Our hire customers keep asking for one grab that does everything: brash, stumps, stone and scrap. I'd like us to design a hydraulic multi-tine grapple that hangs under a rotator on a forestry crane or a small excavator. Hire units get a hard life. People lever stumps out with one side of the grab, skip the greasing and drop it on concrete. The yard has to be able to change pins, seals and hoses with ordinary tools, and repair the steelwork with a welder. Plan on 200,000 grabs before major structural repair.

What it has to do: open to at least 1,500 mm between the tips, stay under 1,000 mm wide so it fits our transport racks, and lift 6 tonnes. Soil should fall out, but a 250 mm stone mustn't slip between neighbouring tines. I want 20.5 kN closing force where the tips meet, and a full close in 4 seconds or less. The carrier gives 220 bar and 40 L/min. If a supply hose bursts, the load must stay in the grab. Target mass is 350 kg, because every kilo comes off the crane's payload. The rotator has eight M20 bolts on a 310 mm circle and two G1/2 oil connections facing down near its centre, each 48 mm out. There's no electrical supply.

We'd build about 150 a year, and I'd like the works cost under €6,000. We're an ordinary heavy-equipment fabricator with machining, welding, plate work and painting in house. Foundries, forges, heat treaters, tube and bar stockists and hydraulics suppliers are all within reach.

# The design

**What a hire yard will do to it**

The gentle load case is a centred grip: 20.5 kN at the tips. The one that will break things is stump pulling, where one jaw is blocked and the whole cylinder works through it. I size pins, levers and links for that. The third case is 60 kN hanging in the closed tines.

**Seven tines, one cylinder**

A ring of separately driven tines holds scrap well but needs a cylinder, pins and hoses for each tine. Two opposed jaws do the same work with far fewer parts. The 250 mm stone sets the tine count. Three tines spread over 860 mm would leave gaps of about 340 mm, so the wide jaw needs four. The other jaw has three, which pass between them. The clear gaps are 217 and 224 mm in the four-tine jaw and 223 mm in the three-tine jaw. The middle gap of the four-tine jaw would be 264 mm; a 20 mm doubler on the inside of each inner tine closes it to 224 and stiffens the tine.

The pivots are 670 mm apart and the tips swing at a radius of about 790 mm, which opens the grab to about 1,695 mm.

One cylinder per jaw would mean two sets of seals and hoses, and still something to keep the jaws in step. I put one floating cylinder between levers above the pivots and run two links from the barrel's pin down to the far jaw, below its pivot. Pushing the levers apart closes both jaws, and the links keep them within about 3° of each other. With levers of 87 and 89 mm, a stroke of 300 mm turns each jaw about 120°.

Where the tips meet, the force acts 720 mm below the pivots, so each jaw needs 20.5 × 0.72 = 14.8 kNm. The cylinder's mean lever there is 86 mm. A 90 mm bore gives 140 kN and only 16.8 kN at the tips. A 110 mm bore takes 4.3 s to close. A 100 mm bore gives 173 kN, 14.9 kNm before friction and 3.5 s, so of the standard bores it comes closest to suiting both. The rod is 56 mm.

A load-holding valve sits directly on the barrel's base port, so a burst supply hose cannot release the grip. It is set to 300 bar, which also limits what prising can do: 236 kN. The barrel's 7.5 mm wall then sees 30 × (57.5² + 50²)/(57.5² − 50²) = 216 MPa at the bore, against a yield of 355 in S355. At the edges of the port holes it is about 2.5 times that, so their fatigue life has to be calculated before release; it may call for a thicker wall.

**When one jaw is blocked**

With the jaws open and the three-tine jaw blocked, the links must hold back the free jaw. The cylinder acts on that jaw at 58 mm and the links at 45 mm, so each link takes 173 × 58/45/2, about 110 kN in compression. A link of 30 × 32 mm section, 662 mm between centres, buckles at about 340 kN.

Cylinder and links then push the same way, about 400 kN in all, so each main pin carries about 200 kN. Prising until the valve opens raises that to 270 kN a pin and 150 kN a link. I hold these pins in double shear: a 15 mm beam and 6 mm side plate outside, a 6 mm inner cheek with a 12 mm collar inside. Without the collar, 135 kN on 6 × 50 mm would be 450 MPa of bearing pressure; with it, 150.

**Strength without the weight**

Solid tines would be simplest, but halfway along, a solid outer tine has about four times the section of a box. Cast steel tines would need a pattern for each width and walls much thicker than 4 mm. So each tine is a sealed box: 4 mm cheeks, 5 mm rolled strips on back and belly, and a solid tip where it wears. All are 450 HB wear steel, with a yield strength of about 1,100 MPa. At 150 a year, laser and plasma cutting, rolling and welding need no dies, and the yard can weld in a new tip.

Each jaw is built on two cross tubes, 90 and 80 mm in diameter. A strap beneath and bridges on top join the tubes into a box. The root tube of the four-tine jaw has a 16 mm wall. Half the cylinder's push, 86 kN, acts 194 mm inboard of each hub; that is 16.8 kNm, or 283 MPa if the tube carried it alone. Prising with one jaw blocked brings about 48 kNm, or 800 MPa, so the strap and bridges have to take their share. How much they take isn't shown yet. Outside the hubs it carries only the outer tines, so I bore it out to an 8 mm wall. Tubes and plates are preheated for welding, and the weld toes on the root tubes are ground smooth between the hubs.

The frame's hood is S355 plate, laser cut, sloping at 51° so that debris slides off. Its end plates are arched, because the valve on the cylinder passes out through the arch as the jaws close. Under the cylinder and links hangs a ribbed guard of 6 mm wear plate. Its tabs bear on the edges of the inner cheeks, so four M10 screws only have to keep it up.

The piston comes home on the barrel's base to end the opening stroke. Lugs on the jaws stand 2 mm off stop plates on the frame, and meet them only when someone leans on the open tines. If they met first, the 119 kN opening pull would hammer their welds at every cycle.

**Pins, grease and hoses**

All eight pins are 50 mm, of 42CrMo4, induction hardened and ground, with flats on the head against welded keepers and a self-locking M45 × 1.5 nut. They run in bronze bushes; the twelve in the hubs and cylinder eyes are identical. The main and link pins carry their own grease; the cylinder eyes and the links' barrel ends have nipples. With the jaws shut, both cylinder pins draw out past the frame.

The barrel's pin travels about 150 mm, so the two half-inch hoses lie in loops under the hood and rise through the flange's 150 mm bore to the rotator. Seals, nuts, valve and fittings are bought.

**The order that the bores dictate**

The arms of the four-tine jaw cover the axis of the link pins. So I weld its core first, line-bore it for the link and rod pins, then add arms and outer tines and bore the hubs. Large holes in the levers on the pivot axis let the boring bar through. The inner walls of the arms and pivot tines are welded to the root tubes from both sides before their boxes are closed.

The cylinder and links go between the jaws, the frame is lowered over them, and the four main pins are driven. The guard follows, and last the hoses are screwed to the rotator. In service the guard comes off first, and the cylinder can be removed without cutting anything.

**Against the brief**

- Opening 1,500 mm: met, about 1,695.
- Width under 1,000 mm: met, 874 over the tube ends.
- 250 mm stone: met, widest gap 224 mm.
- Soil falling out: met, the crossed tines leave at least 72 mm between them.
- Closing in 4 s: met, 3.5 s at 40 L/min.
- Closing force 20.5 kN: missed by a little, and still to be measured. It is 20.7 kN before friction. A friction coefficient of 0.1 costs each jaw about 0.5 kNm in the main bushes and 0.4 in the cylinder's, and would leave 19.4. The cylinder and link pins must sit 12% further from the pivots: 173 × 0.096 = 16.6 kNm, or 21.8 kN after that friction, with the seals' share still to come off. At the same stroke the jaws then turn less, which must come off the closing end to keep the opening, and a blocked jaw loads the tines 12% harder.
- 6 tonnes: missed at full closure, and to be tested with a proof load. With the tips meeting, I estimate that a round load asks up to 169 kN of the cylinder, against 236 held. At full closure the jaws hold only about 10 kNm each, which leaves no reserve at 60 kN; loads that thin are normally lighter, but a heavy one could drop. The closing swing must end sooner, where the cylinder's lever is longer; where exactly has to be worked out for at least the reserve of 236 to 169, and it costs some grip on thin bundles.
- Load held after a hose burst: to be tested on the first unit. The valve sits on the port itself, with no hose between it and the load.
- 350 kg: missed. I estimate 402 kg, and I keep the extra steel for the blocked-jaw case. Question to the buyer: is 52 kg off the crane's payload acceptable, or should the grab pull stumps less hard?
- 200,000 grabs: to be tested. The root tubes' weld toes have a finite life, estimated at 370,000 full-pressure grips. That leaves out prising, which bends the tubes up to 2.9 times as hard and must be counted in. The toes, the barrel's port holes and the weld at its base are the places to inspect.
- Rotator: met, eight 21 mm holes on 310 mm and G1/2 hose ends 48 mm out. No electrics are used.
- €6,000: not costed; that needs priced parts and welding hours. One cylinder, cut plate without dies, shared bushes and one pin diameter serve it.
- Yard service: pins, guard, seals and hoses come off with hand tools. The hoses are tight: I estimate a least bend radius of 96 mm against a limit of 90, to be checked over the full stroke with the new levers, which lift the cylinder about 10 mm.
- Skipped greasing and drops on concrete: not shown. The bushes' wear when dry has to be tested, and the shock on tips and pins calculated. Question to the buyer: from what height is it dropped?

**What comes next**

The model that follows has none of these changes yet. All three points hold up its release.

1. Redraw the levers and links, fit the cylinder to them, and recalculate the tines, cross tubes, strap and bridges with one jaw blocked. Calculate the fatigue life of the barrel's port holes, and that of the root tubes with prising counted in.
2. Fix the end of the swing, where both cylinder pins must still draw out past the frame, and recalculate the 6-tonne grip there.
3. Get the buyer's answers on weight and drop height, and calculate the shock from that height.

design.py (build123d, millimetres) builds the pieces and their assembly, and ends with product, the parts list, where each made piece names the folder of its shop programs. Its other words: bodies: what moves as one, the first standing still; joins: how the copies of a body hold; joints: a tree, each at 0 in the pose drawn; stops: copies that meet at the end of a range; loops: pins that close a linkage; cables: drawn only; order: each copy with the way it comes from, and how far; show: about six seconds of the product at work; stands: false if it is held, hung or bolted down; mounted: what a wall, door or bench holds; part_of: the larger machine; yearly: how many are made in a year; spec: the ratings, loads, sizes and flows of such a product; drives: what moves each axis; tools: tool points with their payload. Part 1 of 2:

FILE: design.py
"""Hydraulic seven-tine grapple: a welded frame, a four-tine and a three-tine jaw, one floating cylinder, two links."""

from itertools import combinations
from math import acos, asin, atan2, cos, degrees, dist, pi, radians, sin, tan

from build123d import *


# ---- Main axes. Frame plates are drawn with the pivots at y = 0; jaw pieces about their pivot, x toward the tip.
HEIGHT = 924  # flange face over the floor, standing open on its tips
PIVOT_X, PIVOT_DROP = 335, 314
LEFT_LEAD = 2.5  # degrees by which the three-tine jaw is ahead when open
ROD_PIN = (-67, 55)  # on the four-tine jaw
LINK_PIN = (69, -55)  # on the four-tine jaw
BARREL_PIN = (-84, 30)  # on the three-tine jaw
STROKE, RIGHT_TRAVEL, LEFT_TRAVEL = 300, 120.7, 118.6  # and the degrees through which it turns the jaws

# ---- Frame
FLANGE_L, FLANGE_W, FLANGE_T, FLANGE_BORE = 370, 360, 20, 150
BOLT_CIRCLE, BOLT_HOLE, BOLTS = 310, 21, 8  # rotator face: PCD 310 for M20 bolts
RING_D, RING_T = 184, 15
SLOPE = 51  # of the hood, on all four sides
END_T, END_DROP = 10, 2
ARCH_FOOT, ARCH = 192, [(132, 127), (65, 91)]  # half width, and distance down the slope
PANEL_T, PANEL_DROP, PANEL_FOOT = 5, 6, 318
LABEL_L, LABEL_W, LABEL_R, LABEL_AT = 182, 80, 22, 93
BACKING_T, BACKING_LAP = 3, 10
SIDE_Y, SIDE_T, SIDE_CORNER, SIDE_NOSE = 329, 6, (325, 134), 57
SIDE_WINDOW = [(0, -22), (255, 0), (147, -100)]  # behind the side beam
BEAM_T, BEAM_NOSE, BEAM_WAIST, KEEL = 15, 48, -6, (152, -117)
CHEEK_Y, CHEEK_T, CHEEK_TOP = 202, 6, 194
CHEEK_NOSE = 47  # lets both cylinder pins and their nuts out when the jaws are shut
CHEEK_NOTCH, CHEEK_NOTCH_W = (0, 125, -65), 155  # gives the hoses room
COLLAR_D, COLLAR_T = 84, 12
BELLY_L, BELLY_T, BELLY_LIFT = 290, 4, 4
STOP_W, STOP_H, STOP_T, STOP_RISE = 125, 65, 25, 12
KEEPER_W, KEEPER_H, KEEPER_L, KEEPER_GAP = 10, 12, 48, 0.5
KEEL_DROP, KEEL_T, KEEL_R, KEEL_LIP, KEEL_PLAY = 10, 6, 18, 60, 1.5  # guard under the cylinder and the links
KEEL_RIB_T, KEEL_RIB_H, KEEL_RIB_PITCH, KEEL_TAB, KEEL_DRAIN = 6, 55, 65, 230, 16
KEEL_SCREW, KEEL_SCREW_L, KEEL_SCREW_AT, KEEL_HOLE = 10, 45, 43, 11  # M10, set in threadlocker; ISO 273 medium hole
KEEL_BLOCK, KEEL_BLOCK_L, KEEL_BLOCK_DEEP = 25, 35, 40
KEEL_CLEAR = 3 * KEEL_SCREW - KEEL_T  # depth of the plain hole in a block: the screw stretches over three diameters
KEEL_Z = KEEL[1] - KEEL_DROP
FORK_Y = (CHEEK_Y + CHEEK_T + SIDE_Y) / 2

# ---- Jaws. A circle is (x, y, radius); a negative radius is hollow.
BIG_TUBE, SMALL_TUBE = (159, 33, 45), (270, -26, 40)
BIG_WALL, SMALL_WALL = 16, 5
END_BORE, END_BORE_LAP = 74, 4  # the root tubes are bored out beyond the plates that carry the hubs
STRAP_T = 8  # a strap under both tubes makes a box of them and the bridges
CUSP_AT = 22  # where a plate's two points between tube and strap are cut off; the weld fills the rest
WELD_GAP = 0.15  # where a piece is laid against another
TUBE_PLAY = 1.6  # on a tube's diameter and the strap's thickness, which are as rolled; a plate hangs on them, so the play lies underneath
TUBE_PROUD, TUBE_CHAMFER, CAP_T, ROOT_CAP_D, TIE_CAP_D = 7, 1.5, 4, 78, 72
NOSE, BACK, BELLY = (163, 12, 87), (139, -388, 450), (160, -462, -373)
HEEL, HOLLOW = (155, -68, 20), (40, -90, -95)
LOBE, THROAT = (24, -52, 88), (150, -176, -88)
HUB_RING = (0, 0, 55)
ARM_KNEE, ARM_CROWN, ARM_FOOT = (138, 46, 55), (95, -115, 220), (270, -26, 34)
TIP_BACK, TIP_BELLY, TIP_POINT = -25, 163, [(537, -587), (526, -586)]  # headings of the outward normal at the tip
JOINT_BACK, JOINT_BELLY = -7, 183  # where the strips butt on the solid tip
SKIN_T, STRIP_T, ARM_SKIN_T = 4, 5, 6  # tines and arms are welded boxes
WIDTH, OUTER_W = 860, 48
OUTER_Y = WIDTH / 2 - OUTER_W
INNER_Y, INNER_W, OUTER_LEVER_T = 132, 33, 35
DOUBLER_T, DOUBLER_INSET, DOUBLER_RELIEF = 20, 6, 52
DOUBLER_START, DOUBLER_END, DOUBLER_POINT = (302, 27), 256, (532, -580)
ARM_Y, ARM_W = 237, 60
LEFT_Y, LEFT_W = 252, 58
LEFT_WIDTH = 2 * (LEFT_Y + LEFT_W)
PIVOT_DOUBLER, PIVOT_DOUBLER_T = [(0, 0, 49), (*BIG_TUBE[:2], 59)], 6  # round the hub and the root tube, inside a pivot tine
LEVER_Y, LEVER_T, LEVER_BOSS, ACCESS_HOLE = 63, 20, 46, 68
LEVER_NOSE, LEVER_TOE, LEVER_SHOULDER = (*BIG_TUBE[:2], 67), (*SMALL_TUBE[:2], 55), (-35, 54, 46)
NUT_RELIEF, OUTER_LEVER_SOLE = (0, -6, -48), 18  # lets the main pin's nut past the outer levers
OUTER_LEVER_TOE = (280, 33, 0)  # the outer levers end on the tie tube, so that the other jaw's inner tines pass them
LEVER_HEEL, LEVER_WAIST = (255, -41, 43), (125, -143, -98)
EAR_T, EAR_SEAT = 12, 170
BRIDGE_T, BRIDGE_ANGLE, BRIDGE_R = 10, 51, 20
LUG_T, LUG_FACE, LUG_TOE, LUG_END, LUG_SNIPE = 35, 68, 135, 10, 12
LUG_GAP = 2  # to the stop plate with the piston home: the lugs meet only when the open tines are pressed down hard

# ---- Pins and bearings
PIN_BORE, PIN_D = 50, 49.9  # a slip fit in the plates
LEAD_IN, BUSH_LEAD_IN = 1, 2  # a pin's nose and a bush's mouth together lift an eye that hangs on the thread
HEAD_D, HEAD_FLATS, HEAD_T = 76, 57, 12
PIN_THREAD, PIN_PITCH, PIN_TAIL, END_FLOAT = 45, 1.5, 23, 0.5  # M45 x 1.5 for a GUK locknut
PIN_RELIEF, RELIEF_W, UNDERCUT = 42.6, 3, 0.5
GREASE_BORE, GREASE_CROSS = 9, 5
NIPPLE_THREAD, NIPPLE_PITCH, NIPPLE_TAP = 10, 1, 9  # M10 x 1 for a DIN 71412 nipple
WASHER_D, WASHER_T, WASHER_PLAY = 75, 4, 0.5
NUT_D, NUT_H = 68, 17
SEAT, BUSH_D = 60, 60.09  # H7 seat, bush 0.09 tight
BUSH_BORE = 50.1  # closes by 0.07 when pressed in, which leaves 0.13 of running play
BUSH_L, BUSH_FLANGE_D, BUSH_FLANGE_T, BUSH_GROOVE_AT = 35, 75, 3, 21
GROOVE_W, GROOVE_DEPTH, BUSH_HOLE = 5, 1, 4
HUB_D, SIDE_FLOAT, OUTER_FLOAT = 84, 1, 3  # the inner cheeks guide a jaw; the outer gap takes up the frame's welding tolerance
HUB_Y = CHEEK_Y + CHEEK_T + SIDE_FLOAT + BUSH_FLANGE_T
HUB_L = SIDE_Y - OUTER_FLOAT - BUSH_FLANGE_T - HUB_Y
LINK_T, LINK_W, LINK_EYE, LINK_BLEND, LINK_NIPPLE = 30, 32, 45, 60, 135
LINK_BUSH_PROUD, LINK_GROOVE_W, LINK_BUSH_HOLE = 2.5, 3, 2.5  # the bush stands out on both sides, and leaves 2 of play in a fork that is welded on a spacer
EAR_Y = INNER_Y - EAR_T
LINK_Y = (LEVER_Y + LEVER_T + EAR_Y - LINK_T) / 2
EYE_D, EYE_FLAT, EYE_SPOT, NIPPLE_Y = 88, 39, 41.5, 38
EYE_L = 2 * (LEVER_Y - SIDE_FLOAT - BUSH_FLANGE_T)
GUARD_D, GUARD_BORE, GUARD_H = 28, 20, 13
MAIN_GRIP = SIDE_Y + SIDE_T + BEAM_T - (CHEEK_Y - COLLAR_T)
ROD_GRIP, BARREL_GRIP, LINK_GRIP = 2 * (LEVER_Y + LEVER_T), 2 * (INNER_Y + OUTER_LEVER_T), INNER_Y - LEVER_Y
MAIN_CROSS = SIDE_Y + SIDE_T + BEAM_T - HUB_Y - HUB_L / 2  # grease outlets, from under the head
LINK_CROSS = LINK_Y + LINK_T / 2 - LEVER_Y

# ---- Cylinder, measured along its axis from the barrel pin
BORE, BARREL_D, ROD_D, ROD_PLAY = 100, 115, 56, 0.08
BAR, LITRES, HOLD_BAR = 220, 40, 300  # supply, and the setting of the holding valve
TIP_FORCE, TIP_ARM = 20500, 720  # rated closing force, where the tips meet under the pivots
BARREL_FROM, BASE_FACE, BARREL_TO = 46, 58, 456
OIL_SLOT_W, OIL_SLOT_DEPTH = 10, 1.5  # across the base's face
ROOT_FACE, BARREL_BEVEL, BASE_BEVEL = 0.5, 4, 2.5  # a 50 degree V through the whole wall, fused into the spigot
STUB_D, ROD_BEVEL = 12, 35  # the rod's end is a cone, which the weld to its eye fills to the full section
PISTON_FROM, PISTON_NECK, PISTON_TO, PISTON_D, NECK_D = BASE_FACE, 73, 106, 99.5, 90
WEAR_RINGS, WEAR_W, WEAR_T = (76, 96), 8, 1.5
PISTON_SEAL, PISTON_SEAL_W, PISTON_SEAL_D = 87, 6.3, 84.5  # ISO 7425-1 groove
ROD_FROM, ROD_THREAD, FINE_PITCH, SPIGOT_FROM, SPIGOT_D = 60, 42, 2, 90, 44  # M42 x 2
ROD_RING_AT, ROD_RING_W, ROD_RING_D = 96, 4, 39.2  # groove for an O-ring 39 x 3
LOCK_AT, LOCK_D, LOCK_L = 64, 6, 20  # M6 set screw that locks the piston, set in threadlocker
GLAND_LOCK_AT, GLAND_LOCK_D = 444, 5  # M5 set screw, flush under the barrel, that locks the gland
GLAND_FROM = PISTON_TO + STROKE
GLAND_NECK, GLAND_THREAD_FROM, GLAND_TO, GLAND_THREAD = 416, 432, 461, 105  # M105 x 2
GLAND_RING_AT, GLAND_RING_W, GLAND_RING_D, BACKUP_W = 419, 6.4, 93.6, 1.4  # for an O-ring 93 x 4
GLAND_BORE, GUIDE_AT, GUIDE_W = 56.5, 409, 12
ROD_SEALS, ROD_SEAL_W, ROD_SEAL_D = (425, 438), 8, 66  # ISO 5597 grooves
WIPER_AT, WIPER_W, WIPER_D, WIPER_MOUTH, WIPER_H = 454, 5, 64, 61.5, 8  # ISO 6195 type A housing; the lip stands out of the gland
SPANNER_CIRCLE, PISTON_SPANNER, SPANNER_D, SPANNER_DEPTH = 86, 72, 8, 9
PORTS, PORT_WAYS, PORT_HOLE, PORT_FLAT = (76, 411), (72, 411), 10, 56.5  # the bosses, and the holes under them
BOSS_D, BOSS_FOOT, BOSS_H = 34, 26, 18

# ---- Valve and hoses. Headings are seen from above.
G_HALF, G_PITCH, G_QUARTER, G_QUARTER_PITCH = 20.955, 1.814, 13.157, 1.337  # G1/2 and G1/4
FITTING_AF, PILOT_AF, STUD, SWIVEL, ADAPTER = 27, 19, 14, 12, 22
VALVE_X, VALVE_Y, VALVE_H, VALVE_HEADING = (-22, 36), (-66, 22), 36, -30  # about its banjo bolt
VALVE_INLET, VALVE_PILOT, BANJO_CHAMBER, PILOT_HOLE = -45, -6, 27, 5
TEE_RISE, TEE_REACH, TEE_HEADING = 35, 32, 112
HOSE_END_L, PILOT_END_L, HOSE_D, PILOT_D = 58, 42, 21, 13  # DN12 two-braid hose, least bend radius 90, and DN6, least radius 50
ELBOW_DROP, ELBOW_REACH, PILOT_DROP, PILOT_REACH = 45, 70, 32, 46  # 90 degree hose ends
FEEDS, FEED_DROP = [((-42, 24), 5), ((42, -24), 192)], 30  # place and heading under the rotator's G1/2 adapters: closing line, opening line


# ---- Outlines. They run clockwise; a turn is a circle with the headings of the outward normal at its two ends.
def on(circle, heading, inset=0):
    x, y, r = circle[:3]
    return x + (r - inset) * cos(radians(heading)), y + (r - inset) * sin(radians(heading))


def heading(a, b):
    return degrees(atan2(b[1] - a[1], b[0] - a[0]))


def tangent(a, b):
    """Heading of the outward normal of the straight from circle a to circle b."""
    return heading(a, b) + degrees(acos((a[2] - b[2]) / dist(a[:2], b[:2])))


def crossing(a, b, side):
    """Heading, from the centre of circle a, of one of the points where circle b cuts it."""
    span = dist(a[:2], b[:2])
    return heading(a, b) + side * degrees(acos((a[2] ** 2 + span**2 - b[2] ** 2) / (2 * abs(a[2]) * span)))


def belt(*circles, first=None, last=None):
    """The turns of a belt laid round circles: closed, or open between two headings."""
    normals = [tangent(a, b) for a, b in zip(circles, circles[1:])]
    if first is None:
        first = last = tangent(circles[-1], circles[0])
    return [(*circle, a, b) for circle, a, b in zip(circles, [first, *normals], [*normals, last])]


def swing(turn):
    """Degrees through which the normal swings in a turn: negative round a convex one."""
    _, _, r, a, b = turn
    return -((a - b) % 360) if r > 0 else (b - a) % 360


def outline(*items, mode=Mode.ADD):
    """A face through corners and turns, joined by straights."""
    ends = [(item, item) if len(item) == 2 else (on(item, item[3]), on(item, item[4])) for item in items]
    with BuildLine() as rim:
        for item, (start, end), (following, _) in zip(items, ends, ends[1:] + ends[:1]):
            if dist(start, end) > 1e-6:
                ThreePointArc(start, on(item, item[3] + swing(item) / 2), end)
            if dist(end, following) > 1e-6:
                Line(end, following)
    make_face(rim.edges(), mode=mode)


def both_sides(half):
    return [*half, *[(-x, y) for x, y in reversed(half) if x]]


def holes(diameter, *centres):
    with Locations(*[centre[:2] for centre in centres]):
        Circle(diameter / 2, mode=Mode.SUBTRACT)


def tube_hole(tube):
    return *on((*tube[:2], TUBE_PLAY / 2 - WELD_GAP), STRAP_SIDE), tube[2] + TUBE_PLAY / 2


def under_tubes(depth, lap=0):
    """Two points at a depth under the face on which the strap lies, a lap beyond its root edge and its tie edge."""
    return [on((*on(tube, STRAP_SIDE, -depth), lap), STRAP_SIDE + turn) for tube, turn in ((BIG_TUBE, -90), (SMALL_TUBE, 90))]


def tube_holes(strap=True):
    """Holes for both cross tubes, joined by a slot for their strap."""
    for tube in (BIG_TUBE, SMALL_TUBE):
        holes(2 * tube_hole(tube)[2], tube_hole(tube))
    if strap:
        root, tie = under_tubes(-WELD_GAP, TUBE_PLAY / 2)
        outline(root, BIG_TUBE[:2], *under_tubes(-WELD_GAP, -CUSP_AT), SMALL_TUBE[:2], tie, *under_tubes(STRAP_T + TUBE_PLAY - WELD_GAP, TUBE_PLAY / 2)[::-1], mode=Mode.SUBTRACT)


def pin_bores(thickness, *centres, both=False):
    """Bores with a lead-in on the top face, or on both."""
    for z, out in [(thickness, 1), (0, -1)][:1 + both]:
        with Locations(*[Plane((*centre[:2], z), z_dir=(0, 0, out)) for centre in centres]):
            CounterSinkHole(PIN_BORE / 2, PIN_BORE / 2 + LEAD_IN, counter_sink_angle=90)


def turned(section):
    """Revolves a half section of (diameter, z) about z."""
    with BuildSketch(Plane.XZ) as half:
        outline(*[(d / 2, z) for d, z in section])
    revolve(half.sketch.faces(), Axis.Z)


def groove(d, to_d, z, width):
    return [(d, z), (to_d, z), (to_d, z + width), (d, z + width)]


RUN, FALL = cos(radians(SLOPE)), sin(radians(SLOPE))
RIGHT_NOSE, LEFT_NOSE = (PIVOT_X, 0, SIDE_NOSE), (-PIVOT_X, 0, SIDE_NOSE)
PIVOTS = [(PIVOT_X, 0), (-PIVOT_X, 0)]
STOP_ANGLE = tangent((*SIDE_CORNER, 0), RIGHT_NOSE)
PANEL_SLANT = (SIDE_Y - FLANGE_W / 2 - PANEL_T * FALL) / RUN  # down to the side plate
END_SLANT = ((SIDE_CORNER[0] - FLANGE_L / 2) * sin(radians(STOP_ANGLE)) + (PIVOT_DROP - END_DROP - SIDE_CORNER[1]) * cos(radians(STOP_ANGLE)) - STOP_RISE
             ) / sin(radians(SLOPE + STOP_ANGLE))  # down to the stop plates
KEEL_CORNERS = [(*KEEL, 0), (-KEEL[0], KEEL[1], 0)]

STRAP_SIDE = tangent(SMALL_TUBE, BIG_TUBE) % 360
STRAP_W = dist(on(BIG_TUBE, STRAP_SIDE), on(SMALL_TUBE, STRAP_SIDE))
NOSE_START, HOLLOW_END = crossing(NOSE, HOLLOW, -1), crossing(HOLLOW, NOSE, 1) + 180
CORNER_SETBACK = STRIP_T * tan(radians((HOLLOW_END - NOSE_START) % 360 / 2)) + WELD_GAP / 2
BACK_RUN = belt(NOSE, BACK, first=NOSE_START - degrees(CORNER_SETBACK / NOSE[2]), last=JOINT_BACK)
BELLY_RUN = belt(BELLY, HEEL, HOLLOW, first=JOINT_BELLY, last=HOLLOW_END + degrees(CORNER_SETBACK / HOLLOW[2]))
HUB_JOINT = tangent(LOBE, HUB_RING)
PIVOT_BACK_RUN = belt(HUB_RING, NOSE, BACK, first=HUB_JOINT, last=JOINT_BACK)
PIVOT_BELLY_RUN = [*belt(BELLY, THROAT, LOBE, first=JOINT_BELLY, last=HUB_JOINT), (*on(HUB_RING, HUB_JOINT), 0, HUB_JOINT, HUB_JOINT)]
ARM_BELLY = tangent(ARM_FOOT, HUB_RING)
ARM_START = on((*on(ARM_FOOT, ARM_BELLY), ((SMALL_TUBE[2] + WELD_GAP) ** 2 - (ARM_FOOT[2] - STRIP_T) ** 2) ** 0.5), ARM_BELLY + 90 + 180)
ARM_END = crossing((*ARM_CROWN[:2], ARM_CROWN[2] - STRIP_T), (*SMALL_TUBE[:2], SMALL_TUBE[2] + WELD_GAP), 1)
ARM_RUN = belt((*ARM_START, 0), HUB_RING, ARM_KNEE, ARM_CROWN, first=ARM_BELLY, last=ARM_END)

# ---- Places
FLOOR_TO_PIVOT = HEIGHT - PIVOT_DROP
SIDE_VIEW = Pos(0, 0, FLOOR_TO_PIVOT) * Rot(90, 0, 0)
ABOUT = [Rot(0, 0, 0), Rot(0, 0, 180)]
RIGHT = SIDE_VIEW * Pos(PIVOT_X, 0)
LEFT = ABOUT[1] * RIGHT * Rot(0, 0, -LEFT_LEAD)
FLIP = Rot(180, 0, 0)
ROD_AT, LINK_AT, BARREL_AT = (RIGHT * Pos(*ROD_PIN)).position, (RIGHT * Pos(*LINK_PIN)).position, (LEFT * Pos(*BARREL_PIN)).position
CENTRES, LINK_L = (ROD_AT - BARREL_AT).length, (LINK_AT - BARREL_AT).length
ALONG = (ROD_AT - BARREL_AT).normalized()
UP = Vector(0, -1, 0).cross(ALONG)
CYLINDER = Plane(BARREL_AT, x_dir=UP, z_dir=ALONG).location
EYES = [Plane(BARREL_AT, x_dir=ALONG, z_dir=(0, -1, 0)).location, Plane(ROD_AT, x_dir=-ALONG, z_dir=(0, 1, 0)).location]
LINK = Plane(BARREL_AT, x_dir=LINK_AT - BARREL_AT, z_dir=(0, -1, 0)).location
END_PLACE = Plane((FLANGE_L / 2, 0, HEIGHT - END_DROP), x_dir=(0, 1, 0), z_dir=(FALL, 0, RUN)).location
PANEL_PLACE = Plane((0, -FLANGE_W / 2, HEIGHT - PANEL_DROP), x_dir=(1, 0, 0), z_dir=(0, -FALL, RUN)).location
BOSSES = [CYLINDER * Pos(PORT_FLAT, 0, z) * Rot(0, 90, 0) for z in PORTS]
VALVE, TEE = [boss * Pos(0, 0, BOSS_H) * Rot(0, 0, 180 + turn) for boss, turn in zip(BOSSES, (VALVE_HEADING, TEE_HEADING))]
HOSE_ENDS = [VALVE * Pos(VALVE_X[1] + ADAPTER - SWIVEL, VALVE_INLET, VALVE_H / 2) * Rot(0, 90, 0), TEE * Pos(TEE_REACH - SWIVEL, 0, TEE_RISE) * Rot(0, 90, 0)]
PILOT_END = VALVE * Pos(VALVE_X[1] + ADAPTER - SWIVEL, VALVE_PILOT, VALVE_H / 2) * Rot(0, 90, 0)
PILOT_ELBOW = TEE * Plane((SWIVEL - TEE_REACH, 0, TEE_RISE), x_dir=(0, 1, 0), z_dir=(-1, 0, 0)).location
FEED_ENDS = [Pos(*at, HEIGHT - FEED_DROP) * Rot(0, 0, turn) * FLIP for at, turn in FEEDS]


def pair(place, y, thickness):
    """A plate at y from the middle, and its twin on the other side."""
    return [place * Pos(0, 0, y), place * Pos(0, 0, -y - thickness)]


# Headings, in a jaw's own coordinates, of the back that carries a lug and of the stop plate's face.
ARM_STOP, TINE_STOP = (tangent(HUB_RING, ARM_KNEE), STOP_ANGLE), (tangent(HUB_RING, NOSE), STOP_ANGLE + LEFT_LEAD)


def lug_foot(back, face):
    """Where the back of a jaw meets the plane of its lug's face."""
    reach = SIDE_NOSE + STOP_T + LUG_GAP
    run = (reach - HUB_RING[2] * cos(radians(back - face))) / sin(radians(back - face))
    return on((*on(HUB_RING, back), run), back - 90)


# ---- Frame pieces
def make_top_flange():
    with BuildPart() as part:
        with BuildSketch():
            Rectangle(FLANGE_L, FLANGE_W)
            holes(FLANGE_BORE, (0, 0))
        extrude(amount=FLANGE_T)
        with PolarLocations(BOLT_CIRCLE / 2, BOLTS):
            Hole(BOLT_HOLE / 2)
    return part.part


def make_ring(outer, inner, thickness):
    with BuildPart() as part:
        with BuildSketch():
            Circle(outer / 2)
            holes(inner, (0, 0))
        extrude(amount=thickness)
    return part.part


def make_bore_ring():
    return make_ring(RING_D, FLANGE_BORE, RING_T)


def make_pivot_collar():
    return make_ring(COLLAR_D, PIN_BORE, COLLAR_T)


def make_end_plate():
    top = FLANGE_W / 2 - (PANEL_DROP - END_DROP) * RUN / FALL
    with BuildPart() as part:
        with BuildSketch():
            outline(*both_sides([(top, 0), (top + END_SLANT * RUN, -END_SLANT), (ARCH_FOOT, -END_SLANT), *[(x, -down) for x, down in ARCH]]))
        extrude(amount=END_T)
    return part.part


def make_side_panel():
    top = FLANGE_L / 2 + (PANEL_DROP - END_DROP) * RUN / FALL
    with BuildPart() as part:
        with BuildSketch():
            outline(*both_sides([(top, 0), (PANEL_FOOT, (top - PANEL_FOOT) / RUN), (PANEL_FOOT, -PANEL_SLANT)]))
            with Locations((0, -LABEL_AT)):
                RectangleRounded(LABEL_L, LABEL_W, LABEL_R, mode=Mode.SUBTRACT)
        extrude(amount=PANEL_T)
    return part.part


def make_label_backing():
    with BuildPart() as part:
        with BuildSketch():
            RectangleRounded(LABEL_L + 2 * BACKING_LAP, LABEL_W + 2 * BACKING_LAP, LABEL_R + BACKING_LAP)
        extrude(amount=BACKING_T)
    return part.part


def make_side_plate():
    with BuildPart() as part:
        with BuildSketch():
            outline(SIDE_CORNER, *belt(RIGHT_NOSE, *KEEL_CORNERS, LEFT_NOSE, first=STOP_ANGLE, last=180 - STOP_ANGLE), (-SIDE_CORNER[0], SIDE_CORNER[1]))
            outline(*both_sides(SIDE_WINDOW), mode=Mode.SUBTRACT)
            holes(PIN_BORE, *PIVOTS)
        extrude(amount=SIDE_T)
    return part.part


def make_side_beam():
    with BuildPart() as part:
        with BuildSketch():
            outline(*belt((0, BEAM_WAIST, 0), (*PIVOTS[0], BEAM_NOSE), *KEEL_CORNERS, (*PIVOTS[1], BEAM_NOSE)))
        extrude(amount=BEAM_T)
        pin_bores(BEAM_T, *PIVOTS)
    return part.part


def make_inner_cheek():
    def hood(y):
        return FLANGE_L / 2 + (PIVOT_DROP - END_DROP - y) * RUN / FALL

    knee = SIDE_CORNER[1] + (hood(SIDE_CORNER[1]) - SIDE_CORNER[0]) / (RUN / FALL - tan(radians(STOP_ANGLE)))
    x, y = on((*SIDE_CORNER, STOP_H - STOP_RISE), STOP_ANGLE - 90)  # the foot of the stop plate
    keel = [(side * KEEL[0], KEEL_Z + KEEL_T, 0) for side in (1, -1)]
    lower = belt((x, y, 0), (*PIVOTS[0], CHEEK_NOSE), *keel, (*PIVOTS[1], CHEEK_NOSE), (-x, y, 0), first=0, last=180)
    with BuildPart() as part:
        with BuildSketch():
            outline((hood(CHEEK_TOP), CHEEK_TOP), (hood(knee), knee), *lower, (-hood(knee), knee), (-hood(CHEEK_TOP), CHEEK_TOP),
                    *belt((-CHEEK_NOTCH_W, CHEEK_TOP, 0), CHEEK_NOTCH, (CHEEK_NOTCH_W, CHEEK_TOP, 0), first=90, last=90))
        extrude(amount=CHEEK_T)
        pin_bores(CHEEK_T, *PIVOTS)
    return part.part


def make_belly_strip():
    with BuildPart() as part:
        with BuildSketch():
            Rectangle(BELLY_L, SIDE_Y - CHEEK_Y - CHEEK_T)
        extrude(amount=BELLY_T)
    return part.part


def make_stop_plate():
    with BuildPart() as part:
        with BuildSketch():
            Rectangle(STOP_W, STOP_H)
        extrude(amount=STOP_T)
    return part.part


def make_keeper():
    with BuildPart() as part:
        Box(KEEPER_W, KEEPER_L, KEEPER_H, align=(Align.CENTER, Align.CENTER, Align.MIN))
    return part.part


KEEL_FLAT, KEEL_Y, KEEL_SCREW_Y = BELLY_L / 2 - KEEL_R - KEEL_T, CHEEK_Y - KEEL_PLAY, CHEEK_Y - KEEL_BLOCK_L / 2
KEEL_DRAINS = [(bay * KEEL_RIB_PITCH / 2, side * (CHEEK_Y - 3 * KEEL_DRAIN)) for bay in (-3, -1, 1, 3) for side in (1, -1)]
KEEL_SCREWS = [Plane((x * BELLY_L / 2, y * KEEL_SCREW_Y, KEEL_SCREW_AT), x_dir=(0, 1, 0), z_dir=(x, 0, 0)).location for y in (-1, 1) for x in (1, -1)]


def make_keel_guard():
    """A channel, its underside on z = 0. The tines press the load against it, and its two tabs bear on the edges of the inner cheeks"""
    outer, x = KEEL_R + KEEL_T, BELLY_L / 2
    with BuildPart() as part:
        with BuildSketch(Plane.XZ):
            outline((x, KEEL_LIP), (KEEL_FLAT, outer, outer, 0, 270), (-KEEL_FLAT, outer, outer, 270, 180), (-x, KEEL_LIP),
                    (KEEL_T - x, KEEL_LIP), (-KEEL_FLAT, outer, -KEEL_R, 0, 90), (KEEL_FLAT, outer, -KEEL_R, 90, 180), (x - KEEL_T, KEEL_LIP))
        extrude(amount=KEEL_Y, both=True)
        Box(KEEL_TAB, 2 * (CHEEK_Y + CHEEK_T + KEEL_PLAY), KEEL_T, align=(Align.CENTER, Align.CENTER, Align.MIN))
        with Locations(*KEEL_DRAINS):
            Hole(KEEL_DRAIN / 2)
        with Locations(*KEEL_SCREWS):
            Hole(KEEL_HOLE / 2, KEEL_T)
    return part.part


def make_keel_rib():
    """Stands in the keel guard, from cheek to cheek"""
    with BuildPart() as part:
        with BuildSketch():
            outline(*both_sides([(KEEL_Y / 2, KEEL_RIB_H), (KEEL_Y, KEEL_RIB_H / 2), (KEEL_Y, 0)]))
        extrude(amount=KEEL_RIB_T)
    return part.part


def make_keel_block():
    """Is welded to an inner cheek with the guard screwed to it. Only its far end is tapped, so that the screw keeps its preload"""
    with BuildPart() as part:
        Box(KEEL_BLOCK_L, KEEL_BLOCK, KEEL_BLOCK_DEEP, align=(Align.CENTER, Align.CENTER, Align.MAX))
        CounterBoreHole(KEEL_SCREW / 2, KEEL_HOLE / 2, KEEL_CLEAR)
    return part.part


# ---- Jaw pieces
def make_tine_cheek(strap=True):
    with BuildPart() as part:
        with BuildSketch():
            outline(*belt(NOSE, BACK, first=NOSE_START, last=TIP_BACK), *TIP_POINT, *belt(BELLY, HEEL, HOLLOW, first=TIP_BELLY, last=HOLLOW_END))
            tube_holes(strap)
        extrude(amount=SKIN_T)
    return part.part


def make_outer_cheek():
    """The strap ends before it."""
    return make_tine_cheek(strap=False)


def make_pivot_cheek():
    with BuildPart() as part:
        with BuildSketch():
            outline(*belt(BELLY, THROAT, LOBE, HUB_RING, NOSE, BACK, first=TIP_BELLY, last=TIP_BACK), *TIP_POINT)
            tube_holes(strap=False)
            holes(HUB_D + 2 * WELD_GAP, HUB_RING)
        extrude(amount=SKIN_T)
    return part.part


def make_pivot_doubler():
    """Lies inside the inner cheek of a pivot tine, and carries the jaw from its root tube to its hub"""
    with BuildPart() as part:
        with BuildSketch():
            outline(*belt(*PIVOT_DOUBLER))
            holes(2 * tube_hole(BIG_TUBE)[2], tube_hole(BIG_TUBE))
            holes(HUB_D + 2 * WELD_GAP, HUB_RING)
        extrude(amount=PIVOT_DOUBLER_T)
    return part.part


def make_arm_cheek():
    with BuildPart() as part:
        with BuildSketch():
            outline(*belt(ARM_FOOT, HUB_RING, ARM_KNEE, ARM_CROWN, first=0, last=heading(ARM_CROWN, ARM_FOOT)))
            tube_holes(strap=False)
            holes(HUB_D + 2 * WELD_GAP, HUB_RING)
        extrude(amount=ARM_SKIN_T)
    return part.part


def make_strip(run, width):
    """A rolled strip that closes the edge of a box, ground flush with its cheeks."""
    inside = [(x, y, STRIP_T - r, b + 180, a + 180) for x, y, r, a, b in reversed(run)]
    with BuildPart() as part:
        with BuildSketch():
            outline(*run, *inside)
        extrude(amount=width)
    return part.part


def make_tip(width):
    """The solid end of a tine, between its cheeks"""
    with BuildPart() as part:
        with BuildSketch():
            outline((*BACK, JOINT_BACK, TIP_BACK), *TIP_POINT, (*BELLY, TIP_BELLY, JOINT_BELLY), on(BELLY, JOINT_BELLY, STRIP_T), on(BACK, JOINT_BACK, STRIP_T))
        extrude(amount=width)
    return part.part


OUTER_CORE, INNER_CORE, LEFT_CORE, ARM_CORE = OUTER_W - 2 * SKIN_T, INNER_W - 2 * SKIN_T, LEFT_W - 2 * SKIN_T, ARM_W - 2 * ARM_SKIN_T


def make_outer_back():
    return make_strip(BACK_RUN, OUTER_CORE)


def make_outer_belly():
    return make_strip(BELLY_RUN, OUTER_CORE)


def make_outer_tip():
    return make_tip(OUTER_CORE)


def make_inner_back():
    return make_strip(BACK_RUN, INNER_CORE)


def make_inner_belly():
    return make_strip(BELLY_RUN, INNER_CORE)


def make_inner_tip():
    return make_tip(INNER_CORE)


def make_middle_back():
    return make_strip(BACK_RUN, LEFT_CORE)


def make_middle_belly():
    return make_strip(BELLY_RUN, LEFT_CORE)


def make_pivot_back():
    return make_strip(PIVOT_BACK_RUN, LEFT_CORE)


def make_pivot_belly():
    return make_strip(PIVOT_BELLY_RUN, LEFT_CORE)


def make_wide_tip():
    return make_tip(LEFT_CORE)


def make_arm_rim():
    return make_strip(ARM_RUN, ARM_CORE)


def make_tine_doubler():
    back, belly = [(x, y, r - DOUBLER_INSET) for x, y, r in (BACK, BELLY)]
    with BuildPart() as part:
        with BuildSketch():
            outline(*belt((*DOUBLER_START, 0), back, first=0, last=TIP_BACK + 1), DOUBLER_POINT, (*belly, TIP_BELLY, DOUBLER_END),
                    (*SMALL_TUBE[:2], -DOUBLER_RELIEF, heading(SMALL_TUBE, on(belly, DOUBLER_END)) + 180, heading(SMALL_TUBE, DOUBLER_START) + 180))
        extrude(amount=DOUBLER_T)
    return part.part


def make_rod_lever():
    """Its large hole lies on the pivot axis, for the boring bar and the drift."""
    with BuildPart() as part:
        with BuildSketch():
            outline(*belt((*ROD_PIN, LEVER_BOSS), LEVER_NOSE, LEVER_TOE, (*LINK_PIN, LEVER_BOSS), HUB_RING))
            tube_holes()
            holes(ACCESS_HOLE, HUB_RING)
        extrude(amount=LEVER_T)
        pin_bores(LEVER_T, ROD_PIN, LINK_PIN, both=True)
    return part.part


def make_barrel_lever():
    with BuildPart() as part:
        with BuildSketch():
            outline(*belt((*BARREL_PIN, LEVER_BOSS), LEVER_SHOULDER, LEVER_NOSE, LEVER_TOE, LEVER_HEEL, LEVER_WAIST, HUB_RING))
            tube_holes()
            holes(ACCESS_HOLE, HUB_RING)
        extrude(amount=LEVER_T)
        pin_bores(LEVER_T, BARREL_PIN)
    return part.part


def make_outer_lever():
    """Rides on the tubes and their strap; it is open underneath"""
    boss, relief = (*BARREL_PIN, LEVER_BOSS), degrees(asin((OUTER_LEVER_SOLE - NUT_RELIEF[1]) / -NUT_RELIEF[2]))
    with BuildPart() as part:
        with BuildSketch():
            outline(*belt(boss, LEVER_SHOULDER, LEVER_NOSE, OUTER_LEVER_TOE, first=crossing(boss, NUT_RELIEF, -1), last=0),
                    SMALL_TUBE[:2], on(SMALL_TUBE, STRAP_SIDE), on(BIG_TUBE, STRAP_SIDE), (BIG_TUBE[0], OUTER_LEVER_SOLE),
                    (*NUT_RELIEF, relief + 180, crossing(NUT_RELIEF, boss, 1) + 180))
            tube_holes()
        extrude(amount=OUTER_LEVER_T)
        pin_bores(OUTER_LEVER_T, BARREL_PIN)
    return part.part


def make_lever_collar():
    """Brings an outer lever up to the link"""
    with BuildPart() as part:
        Cylinder(COLLAR_D / 2, EAR_T, align=(Align.CENTER, Align.CENTER, Align.MIN))
        pin_bores(EAR_T, (0, 0))
    return part.part


def make_link_ear():
    """Sits under the root tube and the strap, and against an inner tine"""
    seat, (corner, toe) = under_tubes(WELD_GAP, TUBE_PLAY / 2)[0], under_tubes(STRAP_T + WELD_GAP, TUBE_PLAY / 2)
    top, boss = (*BIG_TUBE[:2], -BIG_TUBE[2] - WELD_GAP, EAR_SEAT + 180, heading(BIG_TUBE, seat) + 180), (*LINK_PIN, LEVER_BOSS)
    with BuildPart() as part:
        with BuildSketch():
            outline(top, corner, toe, (*boss, tangent((*toe, 0), boss), tangent(boss, (*on(top, top[3]), 0))))
        extrude(amount=EAR_T)
        pin_bores(EAR_T, LINK_PIN, both=True)
    return part.part


# Cross tubes: circle, wall, cap, width of the jaw, and where the bored-out ends begin
LONG_ROOT, SHORT_ROOT = (BIG_TUBE, BIG_WALL, ROOT_CAP_D, WIDTH, ARM_Y + ARM_W + END_BORE_LAP), (BIG_TUBE, BIG_WALL, ROOT_CAP_D, LEFT_WIDTH, LEFT_Y + SKIN_T + END_BORE_LAP)
LONG_TIE, SHORT_TIE = (SMALL_TUBE, SMALL_WALL, TIE_CAP_D, WIDTH), (SMALL_TUBE, SMALL_WALL, TIE_CAP_D, LEFT_WIDTH)


def tube_end(tube, wall, cap, width, bored_from=None):
    """Section of one end, from the outside round to the bore. It stands out of the last cheek far enough for a fillet weld."""
    d, end, seat = 2 * tube[2], width / 2 + TUBE_PROUD, cap + 2 * WELD_GAP
    bore = [(END_BORE, end - CAP_T), (END_BORE, bored_from + (END_BORE - d) / 2 + wall), (d - 2 * wall, bored_from)] if bored_from else [(d - 2 * wall, end - CAP_T)]
    return [(d, end - TUBE_CHAMFER), (d - 2 * TUBE_CHAMFER, end), (seat, end), (seat, end - CAP_T), *bore]


def make_tube(*sizes):
    half = tube_end(*sizes)
    with BuildPart() as part:
        turned([*half, *[(d, -z) for d, z in reversed(half)]])
    return part.part


def make_long_root_tube():
    return make_tube(*LONG_ROOT)


def make_long_tie_tube():
    return make_tube(*LONG_TIE)


def make_short_root_tube():
    return make_tube(*SHORT_ROOT)


def make_short_tie_tube():
    return make_tube(*SHORT_TIE)


def make_cap(d):
    """Closes the end of a tube, with a seal weld that is ground flush."""
    with BuildPart() as part:
        Cylinder(d / 2, CAP_T, align=(Align.CENTER, Align.CENTER, Align.MIN))
    return part.part


def make_root_cap():
    return make_cap(ROOT_CAP_D)


def make_tie_cap():
    return make_cap(TIE_CAP_D)


def make_strap(reach):
    """Runs unbroken from one hub's plate to the other, welded along both tubes"""
    with BuildPart() as part:
        with BuildSketch():
            Rectangle(STRAP_W, 2 * reach)
        extrude(amount=STRAP_T)
    return part.part


def make_long_strap():
    return make_strap(ARM_Y)


def make_short_strap():
    return make_strap(LEFT_Y)


# Bays between the plates of a jaw: (from, to)
OUTER_BAY, ARM_BAY, LEVER_BAY = (ARM_Y + ARM_W, OUTER_Y), (INNER_Y + INNER_W, ARM_Y), (LEVER_Y + LEVER_T, INNER_Y)
CENTRE_BAY, MIDDLE_BAY, LEFT_BAY = (-LEVER_Y, LEVER_Y), (LEFT_W / 2, LEVER_Y), (INNER_Y + OUTER_LEVER_T, LEFT_Y)

TUBE_SPAN, TUBE_SKEW = dist(BIG_TUBE[:2], SMALL_TUBE[:2]), radians(BRIDGE_ANGLE - heading(BIG_TUBE, SMALL_TUBE))
BRIDGE_L = TUBE_SPAN * sin(TUBE_SKEW) - (SMALL_TUBE[2] ** 2 - (BIG_TUBE[2] - TUBE_SPAN * cos(TUBE_SKEW)) ** 2) ** 0.5


def make_bridge(bay):
    """Lies on the root tube and butts on the tie tube; the round corners let water out."""
    width = bay[1] - bay[0]
    with BuildPart() as part:
        with BuildSketch():
            RectangleRounded(BRIDGE_L, width, min(BRIDGE_R, width // 4))
        extrude(amount=BRIDGE_T)
    return part.part


def make_outer_bridge():
    return make_bridge(OUTER_BAY)


def make_arm_bridge():
    return make_bridge(ARM_BAY)


def make_lever_bridge():
    return make_bridge(LEVER_BAY)


def make_centre_bridge():
    return make_bridge(CENTRE_BAY)


def make_middle_bridge():
    return make_bridge(MIDDLE_BAY)


def make_lug(back, face):
    """Its base lies along x on the back of an arm, its face leans as the stop plate does."""
    lean = face + 180 - back
    toe = (LUG_TOE - lug_foot(back, face)[0]) / sin(radians(back))
    crest = on((0, 0, LUG_FACE), lean)
    with BuildPart() as part:
        with BuildSketch():
            outline(on((0, 0, LUG_SNIPE), lean), crest, on((*crest, LUG_SNIPE), lean - 90), (toe, LUG_END), (toe, 0), (LUG_SNIPE, 0))
        extrude(amount=LUG_T)
    return part.part


def make_arm_lug():
    return make_lug(*ARM_STOP)


def make_tine_lug():
    return make_lug(*TINE_STOP)


def sleeve_section(outer, inner, length, edge=1):
    """A sleeve about z = 0 with all four edges chamfered."""
    z = length / 2
    return [(inner + 2 * edge, z), (outer - 2 * edge, z), (outer, z - edge), (outer, edge - z), (outer - 2 * edge, -z), (inner + 2 * edge, -z), (inner, edge - z), (inner, z - edge)]


def make_hub():
    with BuildPart() as part:
        turned(sleeve_section(HUB_D, SEAT, HUB_L))
    return part.part


# ---- Links, pins and bushes
LINK_NIPPLE_PLACE = Rot(0, 0, LINK_NIPPLE) * Pos(LINK_EYE, 0, LINK_T / 2) * Rot(0, 90, 0)


def make_link():
    """Makes the jaws turn in opposite senses. The nipple at its barrel end looks out of the arch"""
    rise = LINK_W / 2 + LINK_BLEND
    run = ((LINK_EYE + LINK_BLEND) ** 2 - rise**2) ** 0.5
    blend = heading((0, 0), (run, rise))
    with BuildPart() as part:
        with BuildSketch():
            outline((0, 0, LINK_EYE, -blend, blend), (run, rise, -LINK_BLEND, blend, 90), (LINK_L - run, rise, -LINK_BLEND, 90, 180 - blend),
                    (LINK_L, 0, LINK_EYE, 180 - blend, 180 + blend), (LINK_L - run, -rise, -LINK_BLEND, 180 + blend, 270), (run, -rise, -LINK_BLEND, 270, -blend))
        extrude(amount=LINK_T)
        with Locations((0, 0, LINK_T), (LINK_L, 0, LINK_T)):
            CounterSinkHole(SEAT / 2, SEAT / 2 + LEAD_IN, counter_sink_angle=90)
        with Locations(LINK_NIPPLE_PLACE):
            Hole(NIPPLE_THREAD / 2, LINK_EYE / 2)
    return part.part


def pin_section(grip, d=PIN_D):
    """Outside of a pin from head to tail; the head bears on z = 0."""
    shoulder, tail = -grip - END_FLOAT, -grip - END_FLOAT - PIN_TAIL
    return [(HEAD_D - 2, HEAD_T), (HEAD_D, HEAD_T - 1), (HEAD_D, 0), (PIN_D - 2 * UNDERCUT, 0), (PIN_D - 2 * UNDERCUT, -RELIEF_W), (d, -RELIEF_W),
            (d, shoulder + 2 * LEAD_IN), (d - 2 * LEAD_IN, shoulder), (PIN_RELIEF, shoulder), (PIN_RELIEF, shoulder - RELIEF_W), (PIN_THREAD, shoulder - RELIEF_W),
            (PIN_THREAD, tail + PIN_PITCH), (PIN_THREAD - 2 * PIN_PITCH, tail)]


def make_pin(grip, outlet=None):
    section = pin_section(grip)
    tail = section[-1][1]
    with BuildPart() as part:
        turned([(0, HEAD_T), *section, (0, tail)])
        with GridLocations(HEAD_FLATS + HEAD_D, 0, 2, 1):
            Box(HEAD_D, HEAD_D, HEAD_T, align=(Align.CENTER, Align.CENTER, Align.MIN), mode=Mode.SUBTRACT)
        if outlet:  # grease way from the tail
            with Locations(Plane((0, 0, tail), z_dir=(0, 0, -1))):
                CounterBoreHole(GREASE_BORE / 2, NIPPLE_THREAD / 2, NIPPLE_TAP, -outlet - tail + GREASE_CROSS)
            with Locations(Plane((0, 0, -outlet), z_dir=(1, 0, 0))):
                Cylinder(GREASE_CROSS / 2, PIN_BORE, align=(Align.CENTER, Align.CENTER, Align.MIN), mode=Mode.SUBTRACT)
    return part.part


def make_main_pin():
    return make_pin(MAIN_GRIP, MAIN_CROSS)


def make_rod_pin():
    return make_pin(ROD_GRIP)


def make_barrel_pin():
    return make_pin(BARREL_GRIP)


def make_link_pin():
    return make_pin(LINK_GRIP, LINK_CROSS)


# Bushes: length under the flange, the flange's thickness, lead-in at the far end, place and width of the groove, grease hole
FLANGED_BUSH = (BUSH_L, BUSH_FLANGE_T, LEAD_IN, BUSH_GROOVE_AT, GROOVE_W, BUSH_HOLE)
LINK_BUSH = (LINK_T + LINK_BUSH_PROUD, LINK_BUSH_PROUD, BUSH_LEAD_IN, LINK_T / 2, LINK_GROOVE_W, LINK_BUSH_HOLE)


def make_bush(length, flange, lead_in, groove_at, groove_w, hole):
    """The flange bears on z = 0; a groove and a hole spread the grease"""
    with BuildPart() as part:
        turned([(BUSH_BORE + 2 * BUSH_LEAD_IN, flange), (BUSH_FLANGE_D - 2 * LEAD_IN, flange), (BUSH_FLANGE_D, flange - LEAD_IN), (BUSH_FLANGE_D, 0), (BUSH_D, 0),
                (BUSH_D, 2 - length), (BUSH_D - 1.5, -length), (BUSH_BORE + 2 * lead_in, -length), (BUSH_BORE, lead_in - length),
                *groove(BUSH_BORE, BUSH_BORE + 2 * GROOVE_DEPTH, -groove_at - groove_w / 2, groove_w), (BUSH_BORE, flange - BUSH_LEAD_IN)])
        with Locations(Plane((0, 0, -groove_at), z_dir=(0, 1, 0))):
            Cylinder(hole / 2, SEAT, align=(Align.CENTER, Align.CENTER, Align.MIN), mode=Mode.SUBTRACT)
    return part.part


def make_flanged_bush():
    return make_bush(*FLANGED_BUSH)


def make_link_bush():
    return make_bush(*LINK_BUSH)


def make_pin_washer():
    return make_ring(WASHER_D, PIN_THREAD + WASHER_PLAY, WASHER_T)


# ---- Cylinder
def make_cylinder_eye():
    """The base or the rod is welded to its flat."""
    with BuildPart() as part:
        turned(sleeve_section(EYE_D, SEAT, EYE_L))
        split(bisect_by=Plane.YZ.offset(EYE_FLAT), keep=Keep.BOTTOM)
        with Locations(*[Plane((0, EYE_D / 2, z), z_dir=(0, 1, 0)) for z in (-NIPPLE_Y, NIPPLE_Y)]):
            CounterBoreHole(NIPPLE_THREAD / 2, GUARD_D / 2 + WELD_GAP, EYE_D / 2 - EYE_SPOT, EYE_D / 4)
    return part.part

def make_nipple_guard():
    return make_ring(GUARD_D, GUARD_BORE, GUARD_H)


BARREL_INSIDE = [(GLAND_THREAD + 1, BARREL_TO), (GLAND_THREAD, BARREL_TO - 0.5), (GLAND_THREAD, GLAND_THREAD_FROM), (GLAND_THREAD + 0.5, GLAND_THREAD_FROM),
                 (GLAND_THREAD + 0.5, GLAND_THREAD_FROM - RELIEF_W), (BORE + 2, GLAND_THREAD_FROM - RELIEF_W), (BORE, GLAND_THREAD_FROM - 2 * RELIEF_W)]
WELD_ROOT = BORE + 2 * ROOT_FACE


def make_barrel():
    """A weld bevel at the base, a thread and a lead-in for the seals at the gland. It is threaded and honed after its port bosses are welded on."""
    with BuildPart() as part:
        turned([*BARREL_INSIDE, (BORE, BARREL_FROM), (WELD_ROOT, BARREL_FROM), (BARREL_D, BARREL_FROM + BARREL_BEVEL), (BARREL_D, BARREL_TO - 1), (BARREL_D - 2, BARREL_TO)])
        with Locations(*[Plane((BARREL_D / 2, 0, z), z_dir=(1, 0, 0)) for z in PORTS]):
            Hole(BOSS_FOOT / 2 + WELD_GAP, BARREL_D / 2 - PORT_FLAT)
        with Locations(*[Plane((BARREL_D / 2, 0, z), z_dir=(1, 0, 0)) for z in PORT_WAYS]):
            Hole(PORT_HOLE / 2, BARREL_D / 4)
        with Locations(Plane((-BARREL_D / 2, 0, GLAND_LOCK_AT), z_dir=(-1, 0, 0))):
            Hole(GLAND_LOCK_D / 2, BARREL_D / 4)
    return part.part


BASE_SECTION = [(BARREL_D - 2, EYE_FLAT), (BARREL_D, EYE_FLAT + 1), (BARREL_D, BARREL_FROM - BASE_BEVEL), (WELD_ROOT, BARREL_FROM),
                (BORE - 0.2, BARREL_FROM), (BORE - 0.2, BASE_FACE - 1), (BORE - 2.2, BASE_FACE)]


def make_barrel_base():
    """Lies on the flat of its eye, with a flare weld of 12 throat along each side. It stops the piston, and a slot lets the oil behind it there"""
    with BuildPart() as part:
        turned([(0, EYE_FLAT), *BASE_SECTION, (0, BASE_FACE)])
        with Locations((0, 0, BASE_FACE)):
            Box(BORE, OIL_SLOT_W, OIL_SLOT_DEPTH, align=(Align.CENTER, Align.CENTER, Align.MAX), mode=Mode.SUBTRACT)
    return part.part


BOSS_PILOT = BARREL_D / 2 - PORT_FLAT
BOSS_SECTION = [(BOSS_FOOT, 0), (BOSS_FOOT, BOSS_PILOT), (BOSS_D, BOSS_PILOT + (BOSS_D - BOSS_FOOT) / 2), (BOSS_D, BOSS_H)]


def make_port_boss():
    """G1/2 port; its pilot stands in a spot face of the barrel."""
    with BuildPart() as part:
        turned([(G_HALF, 0), *BOSS_SECTION, (G_HALF, BOSS_H)])
    return part.part


ROD_TO = round(CENTRES - EYE_FLAT, 2)


def rod_section():
    d, spigot = ROD_D - ROD_PLAY, SPIGOT_D - 0.05
    return [(ROD_THREAD - 3, ROD_FROM), (ROD_THREAD, ROD_FROM + 1.5), (ROD_THREAD, SPIGOT_FROM - 4), (ROD_THREAD - 3, SPIGOT_FROM - 4), (ROD_THREAD - 3, SPIGOT_FROM),
            (spigot - 1.2, SPIGOT_FROM), (spigot, SPIGOT_FROM + 2), *groove(spigot, ROD_RING_D, ROD_RING_AT, ROD_RING_W), (spigot, PISTON_TO),
            (d - 2, PISTON_TO), (d, PISTON_TO + 3), (d, ROD_TO - (d - STUB_D) / 2 * tan(radians(ROD_BEVEL))), (STUB_D, ROD_TO)]


def make_rod():
    with BuildPart() as part:
        turned([(0, ROD_FROM), *rod_section(), (0, ROD_TO)])
    return part.part


def make_piston():
    """Its neck lets the oil from the port behind it"""
    ring_d = BORE - 2 * WEAR_T
    with BuildPart() as part:
        turned([(ROD_THREAD, PISTON_FROM), (NECK_D, PISTON_FROM), (NECK_D, PISTON_NECK), (PISTON_D - 1, PISTON_NECK), (PISTON_D, PISTON_NECK + 0.5),
                *groove(PISTON_D, ring_d, WEAR_RINGS[0], WEAR_W), *groove(PISTON_D, PISTON_SEAL_D, PISTON_SEAL, PISTON_SEAL_W), *groove(PISTON_D, ring_d, WEAR_RINGS[1], WEAR_W),
                (PISTON_D, PISTON_TO - 0.5), (PISTON_D - 1, PISTON_TO), (SPIGOT_D + 1.5, PISTON_TO), (SPIGOT_D, PISTON_TO - 2), (SPIGOT_D, SPIGOT_FROM - 2), (ROD_THREAD, SPIGOT_FROM - 2)])
        with Locations(Plane((NECK_D / 2, 0, LOCK_AT), z_dir=(1, 0, 0))):
            Hole(LOCK_D / 2, NECK_D / 2 - ROD_THREAD / 4)
        with Locations((0, 0, PISTON_TO)), GridLocations(0, PISTON_SPANNER, 1, 2):
            Hole(SPANNER_D / 2, SPANNER_DEPTH)
    return part.part


GLAND_LAND = BORE - 0.1


def make_gland():
    """Holds a guide ring, two rod seals and a wiper; its neck stops the piston."""
    with BuildPart() as part:
        turned([(GLAND_BORE + 1, GLAND_FROM), (GLAND_BORE, GLAND_FROM + 0.5), *groove(GLAND_BORE, ROD_D + 2 * WEAR_T, GUIDE_AT, GUIDE_W),
                *[corner for z in ROD_SEALS for corner in groove(GLAND_BORE, ROD_SEAL_D, z, ROD_SEAL_W)], *groove(GLAND_BORE, WIPER_D, WIPER_AT, WIPER_W)[:3],
                (WIPER_MOUTH, WIPER_AT + WIPER_W), (WIPER_MOUTH, GLAND_TO - 0.5), (WIPER_MOUTH + 1, GLAND_TO), (BARREL_D - 2, GLAND_TO), (BARREL_D, GLAND_TO - 1), (BARREL_D, BARREL_TO),
                (GLAND_THREAD - 3, BARREL_TO), (GLAND_THREAD - 3, BARREL_TO - RELIEF_W), (GLAND_THREAD, BARREL_TO - RELIEF_W),
                (GLAND_THREAD, GLAND_THREAD_FROM + 1.5), (GLAND_THREAD - 3, GLAND_THREAD_FROM), (GLAND_LAND, GLAND_THREAD_FROM),
                *groove(GLAND_LAND, GLAND_RING_D, GLAND_RING_AT, GLAND_RING_W)[::-1], (GLAND_LAND, GLAND_NECK + 0.5), (GLAND_LAND - 1, GLAND_NECK), (NECK_D, GLAND_NECK), (NECK_D, GLAND_FROM)])
        with Locations((0, 0, GLAND_TO)), GridLocations(0, SPANNER_CIRCLE, 1, 2):
            Hole(SPANNER_D / 2, SPANNER_DEPTH)
    return part.part


# ---- Bought parts
def hexagon(across_flats, z, height, plane=Plane.XY):
    with BuildSketch(plane.offset(z)) as flats:
        RegularPolygon(across_flats / 2, 6, major_radius=False)
    extrude(flats.sketch, height)


def make_locknut():
    with BuildPart() as part:
        turned([(PIN_THREAD, 0), (NUT_D, 0), (NUT_D, NUT_H - 5), (NUT_D - 6, NUT_H - 5), (NUT_D - 6, NUT_H - 2), (NUT_D - 10, NUT_H), (PIN_THREAD, NUT_H)])
        with PolarLocations(NUT_D / 2, 4, 45):
            Box(5, 6, 2 * NUT_H, mode=Mode.SUBTRACT)
    return part.part


def make_grease_nipple():
    with BuildPart() as part:
        turned([(0, -5.5), (NIPPLE_THREAD, -5.5), (NIPPLE_THREAD, 0), (8, 4), (5, 6.5), (6.5, 8), (6.5, 9), (4.5, 10.5), (0, 10.5)])
        hexagon(11, 0, 4)
    return part.part


def make_angle_nipple():
    """Its head points along x."""
    with BuildPart() as part:
        Cylinder(NIPPLE_THREAD / 2, 5.5, align=(Align.CENTER, Align.CENTER, Align.MAX))
        Box(11, 11, 13, align=(Align.CENTER, Align.CENTER, Align.MIN))
        with BuildSketch(Plane.XY.offset(8)) as head:
            outline((0, 0), (0, 4), (6, 4), (8.5, 2.5), (10, 3.25), (11, 3.25), (12.5, 2.25), (12.5, 0))
        revolve(head.sketch.faces(), Axis((0, 0, 8), (1, 0, 0)))
    return part.part


def make_o_ring(bore, cord):
    with BuildPart() as part:
        Torus((bore + cord) / 2, cord / 2)
    return part.part


def make_rod_seal():
    """A U-cup whose lips face the oil, toward -z."""
    with BuildPart() as part:
        turned([(ROD_D - 1, 0.3), (ROD_D + 3, 0.3), (ROD_D + 5, 4), (ROD_SEAL_D - 3, 0.3), (ROD_SEAL_D + 1, 0.3), (ROD_SEAL_D, 4), (ROD_SEAL_D, ROD_SEAL_W), (ROD_D, ROD_SEAL_W), (ROD_D, 4)])
    return part.part


def make_wiper():
    with BuildPart() as part:
        turned([(ROD_D + 1, 0), (WIPER_D, 0), (WIPER_D, WIPER_W), (WIPER_MOUTH - 0.5, WIPER_W), (ROD_D + 1, WIPER_H), (ROD_D - 1.6, WIPER_H), (ROD_D + 1, WIPER_W)])
    return part.part


def make_piston_seal():
    with BuildPart() as part:
        turned([(PISTON_SEAL_D, 0.3), (BORE - 1, 0.3), (BORE + 2.2, 2), (BORE + 2.2, PISTON_SEAL_W - 2), (BORE - 1, PISTON_SEAL_W - 0.3), (PISTON_SEAL_D, PISTON_SEAL_W - 0.3)])
    return part.part


def bar(start, direction, d, length, mode=Mode.ADD):
    with Locations(Plane(start, z_dir=direction)):
        Cylinder(d / 2, length, align=(Align.CENTER, Align.CENTER, Align.MIN), mode=mode)
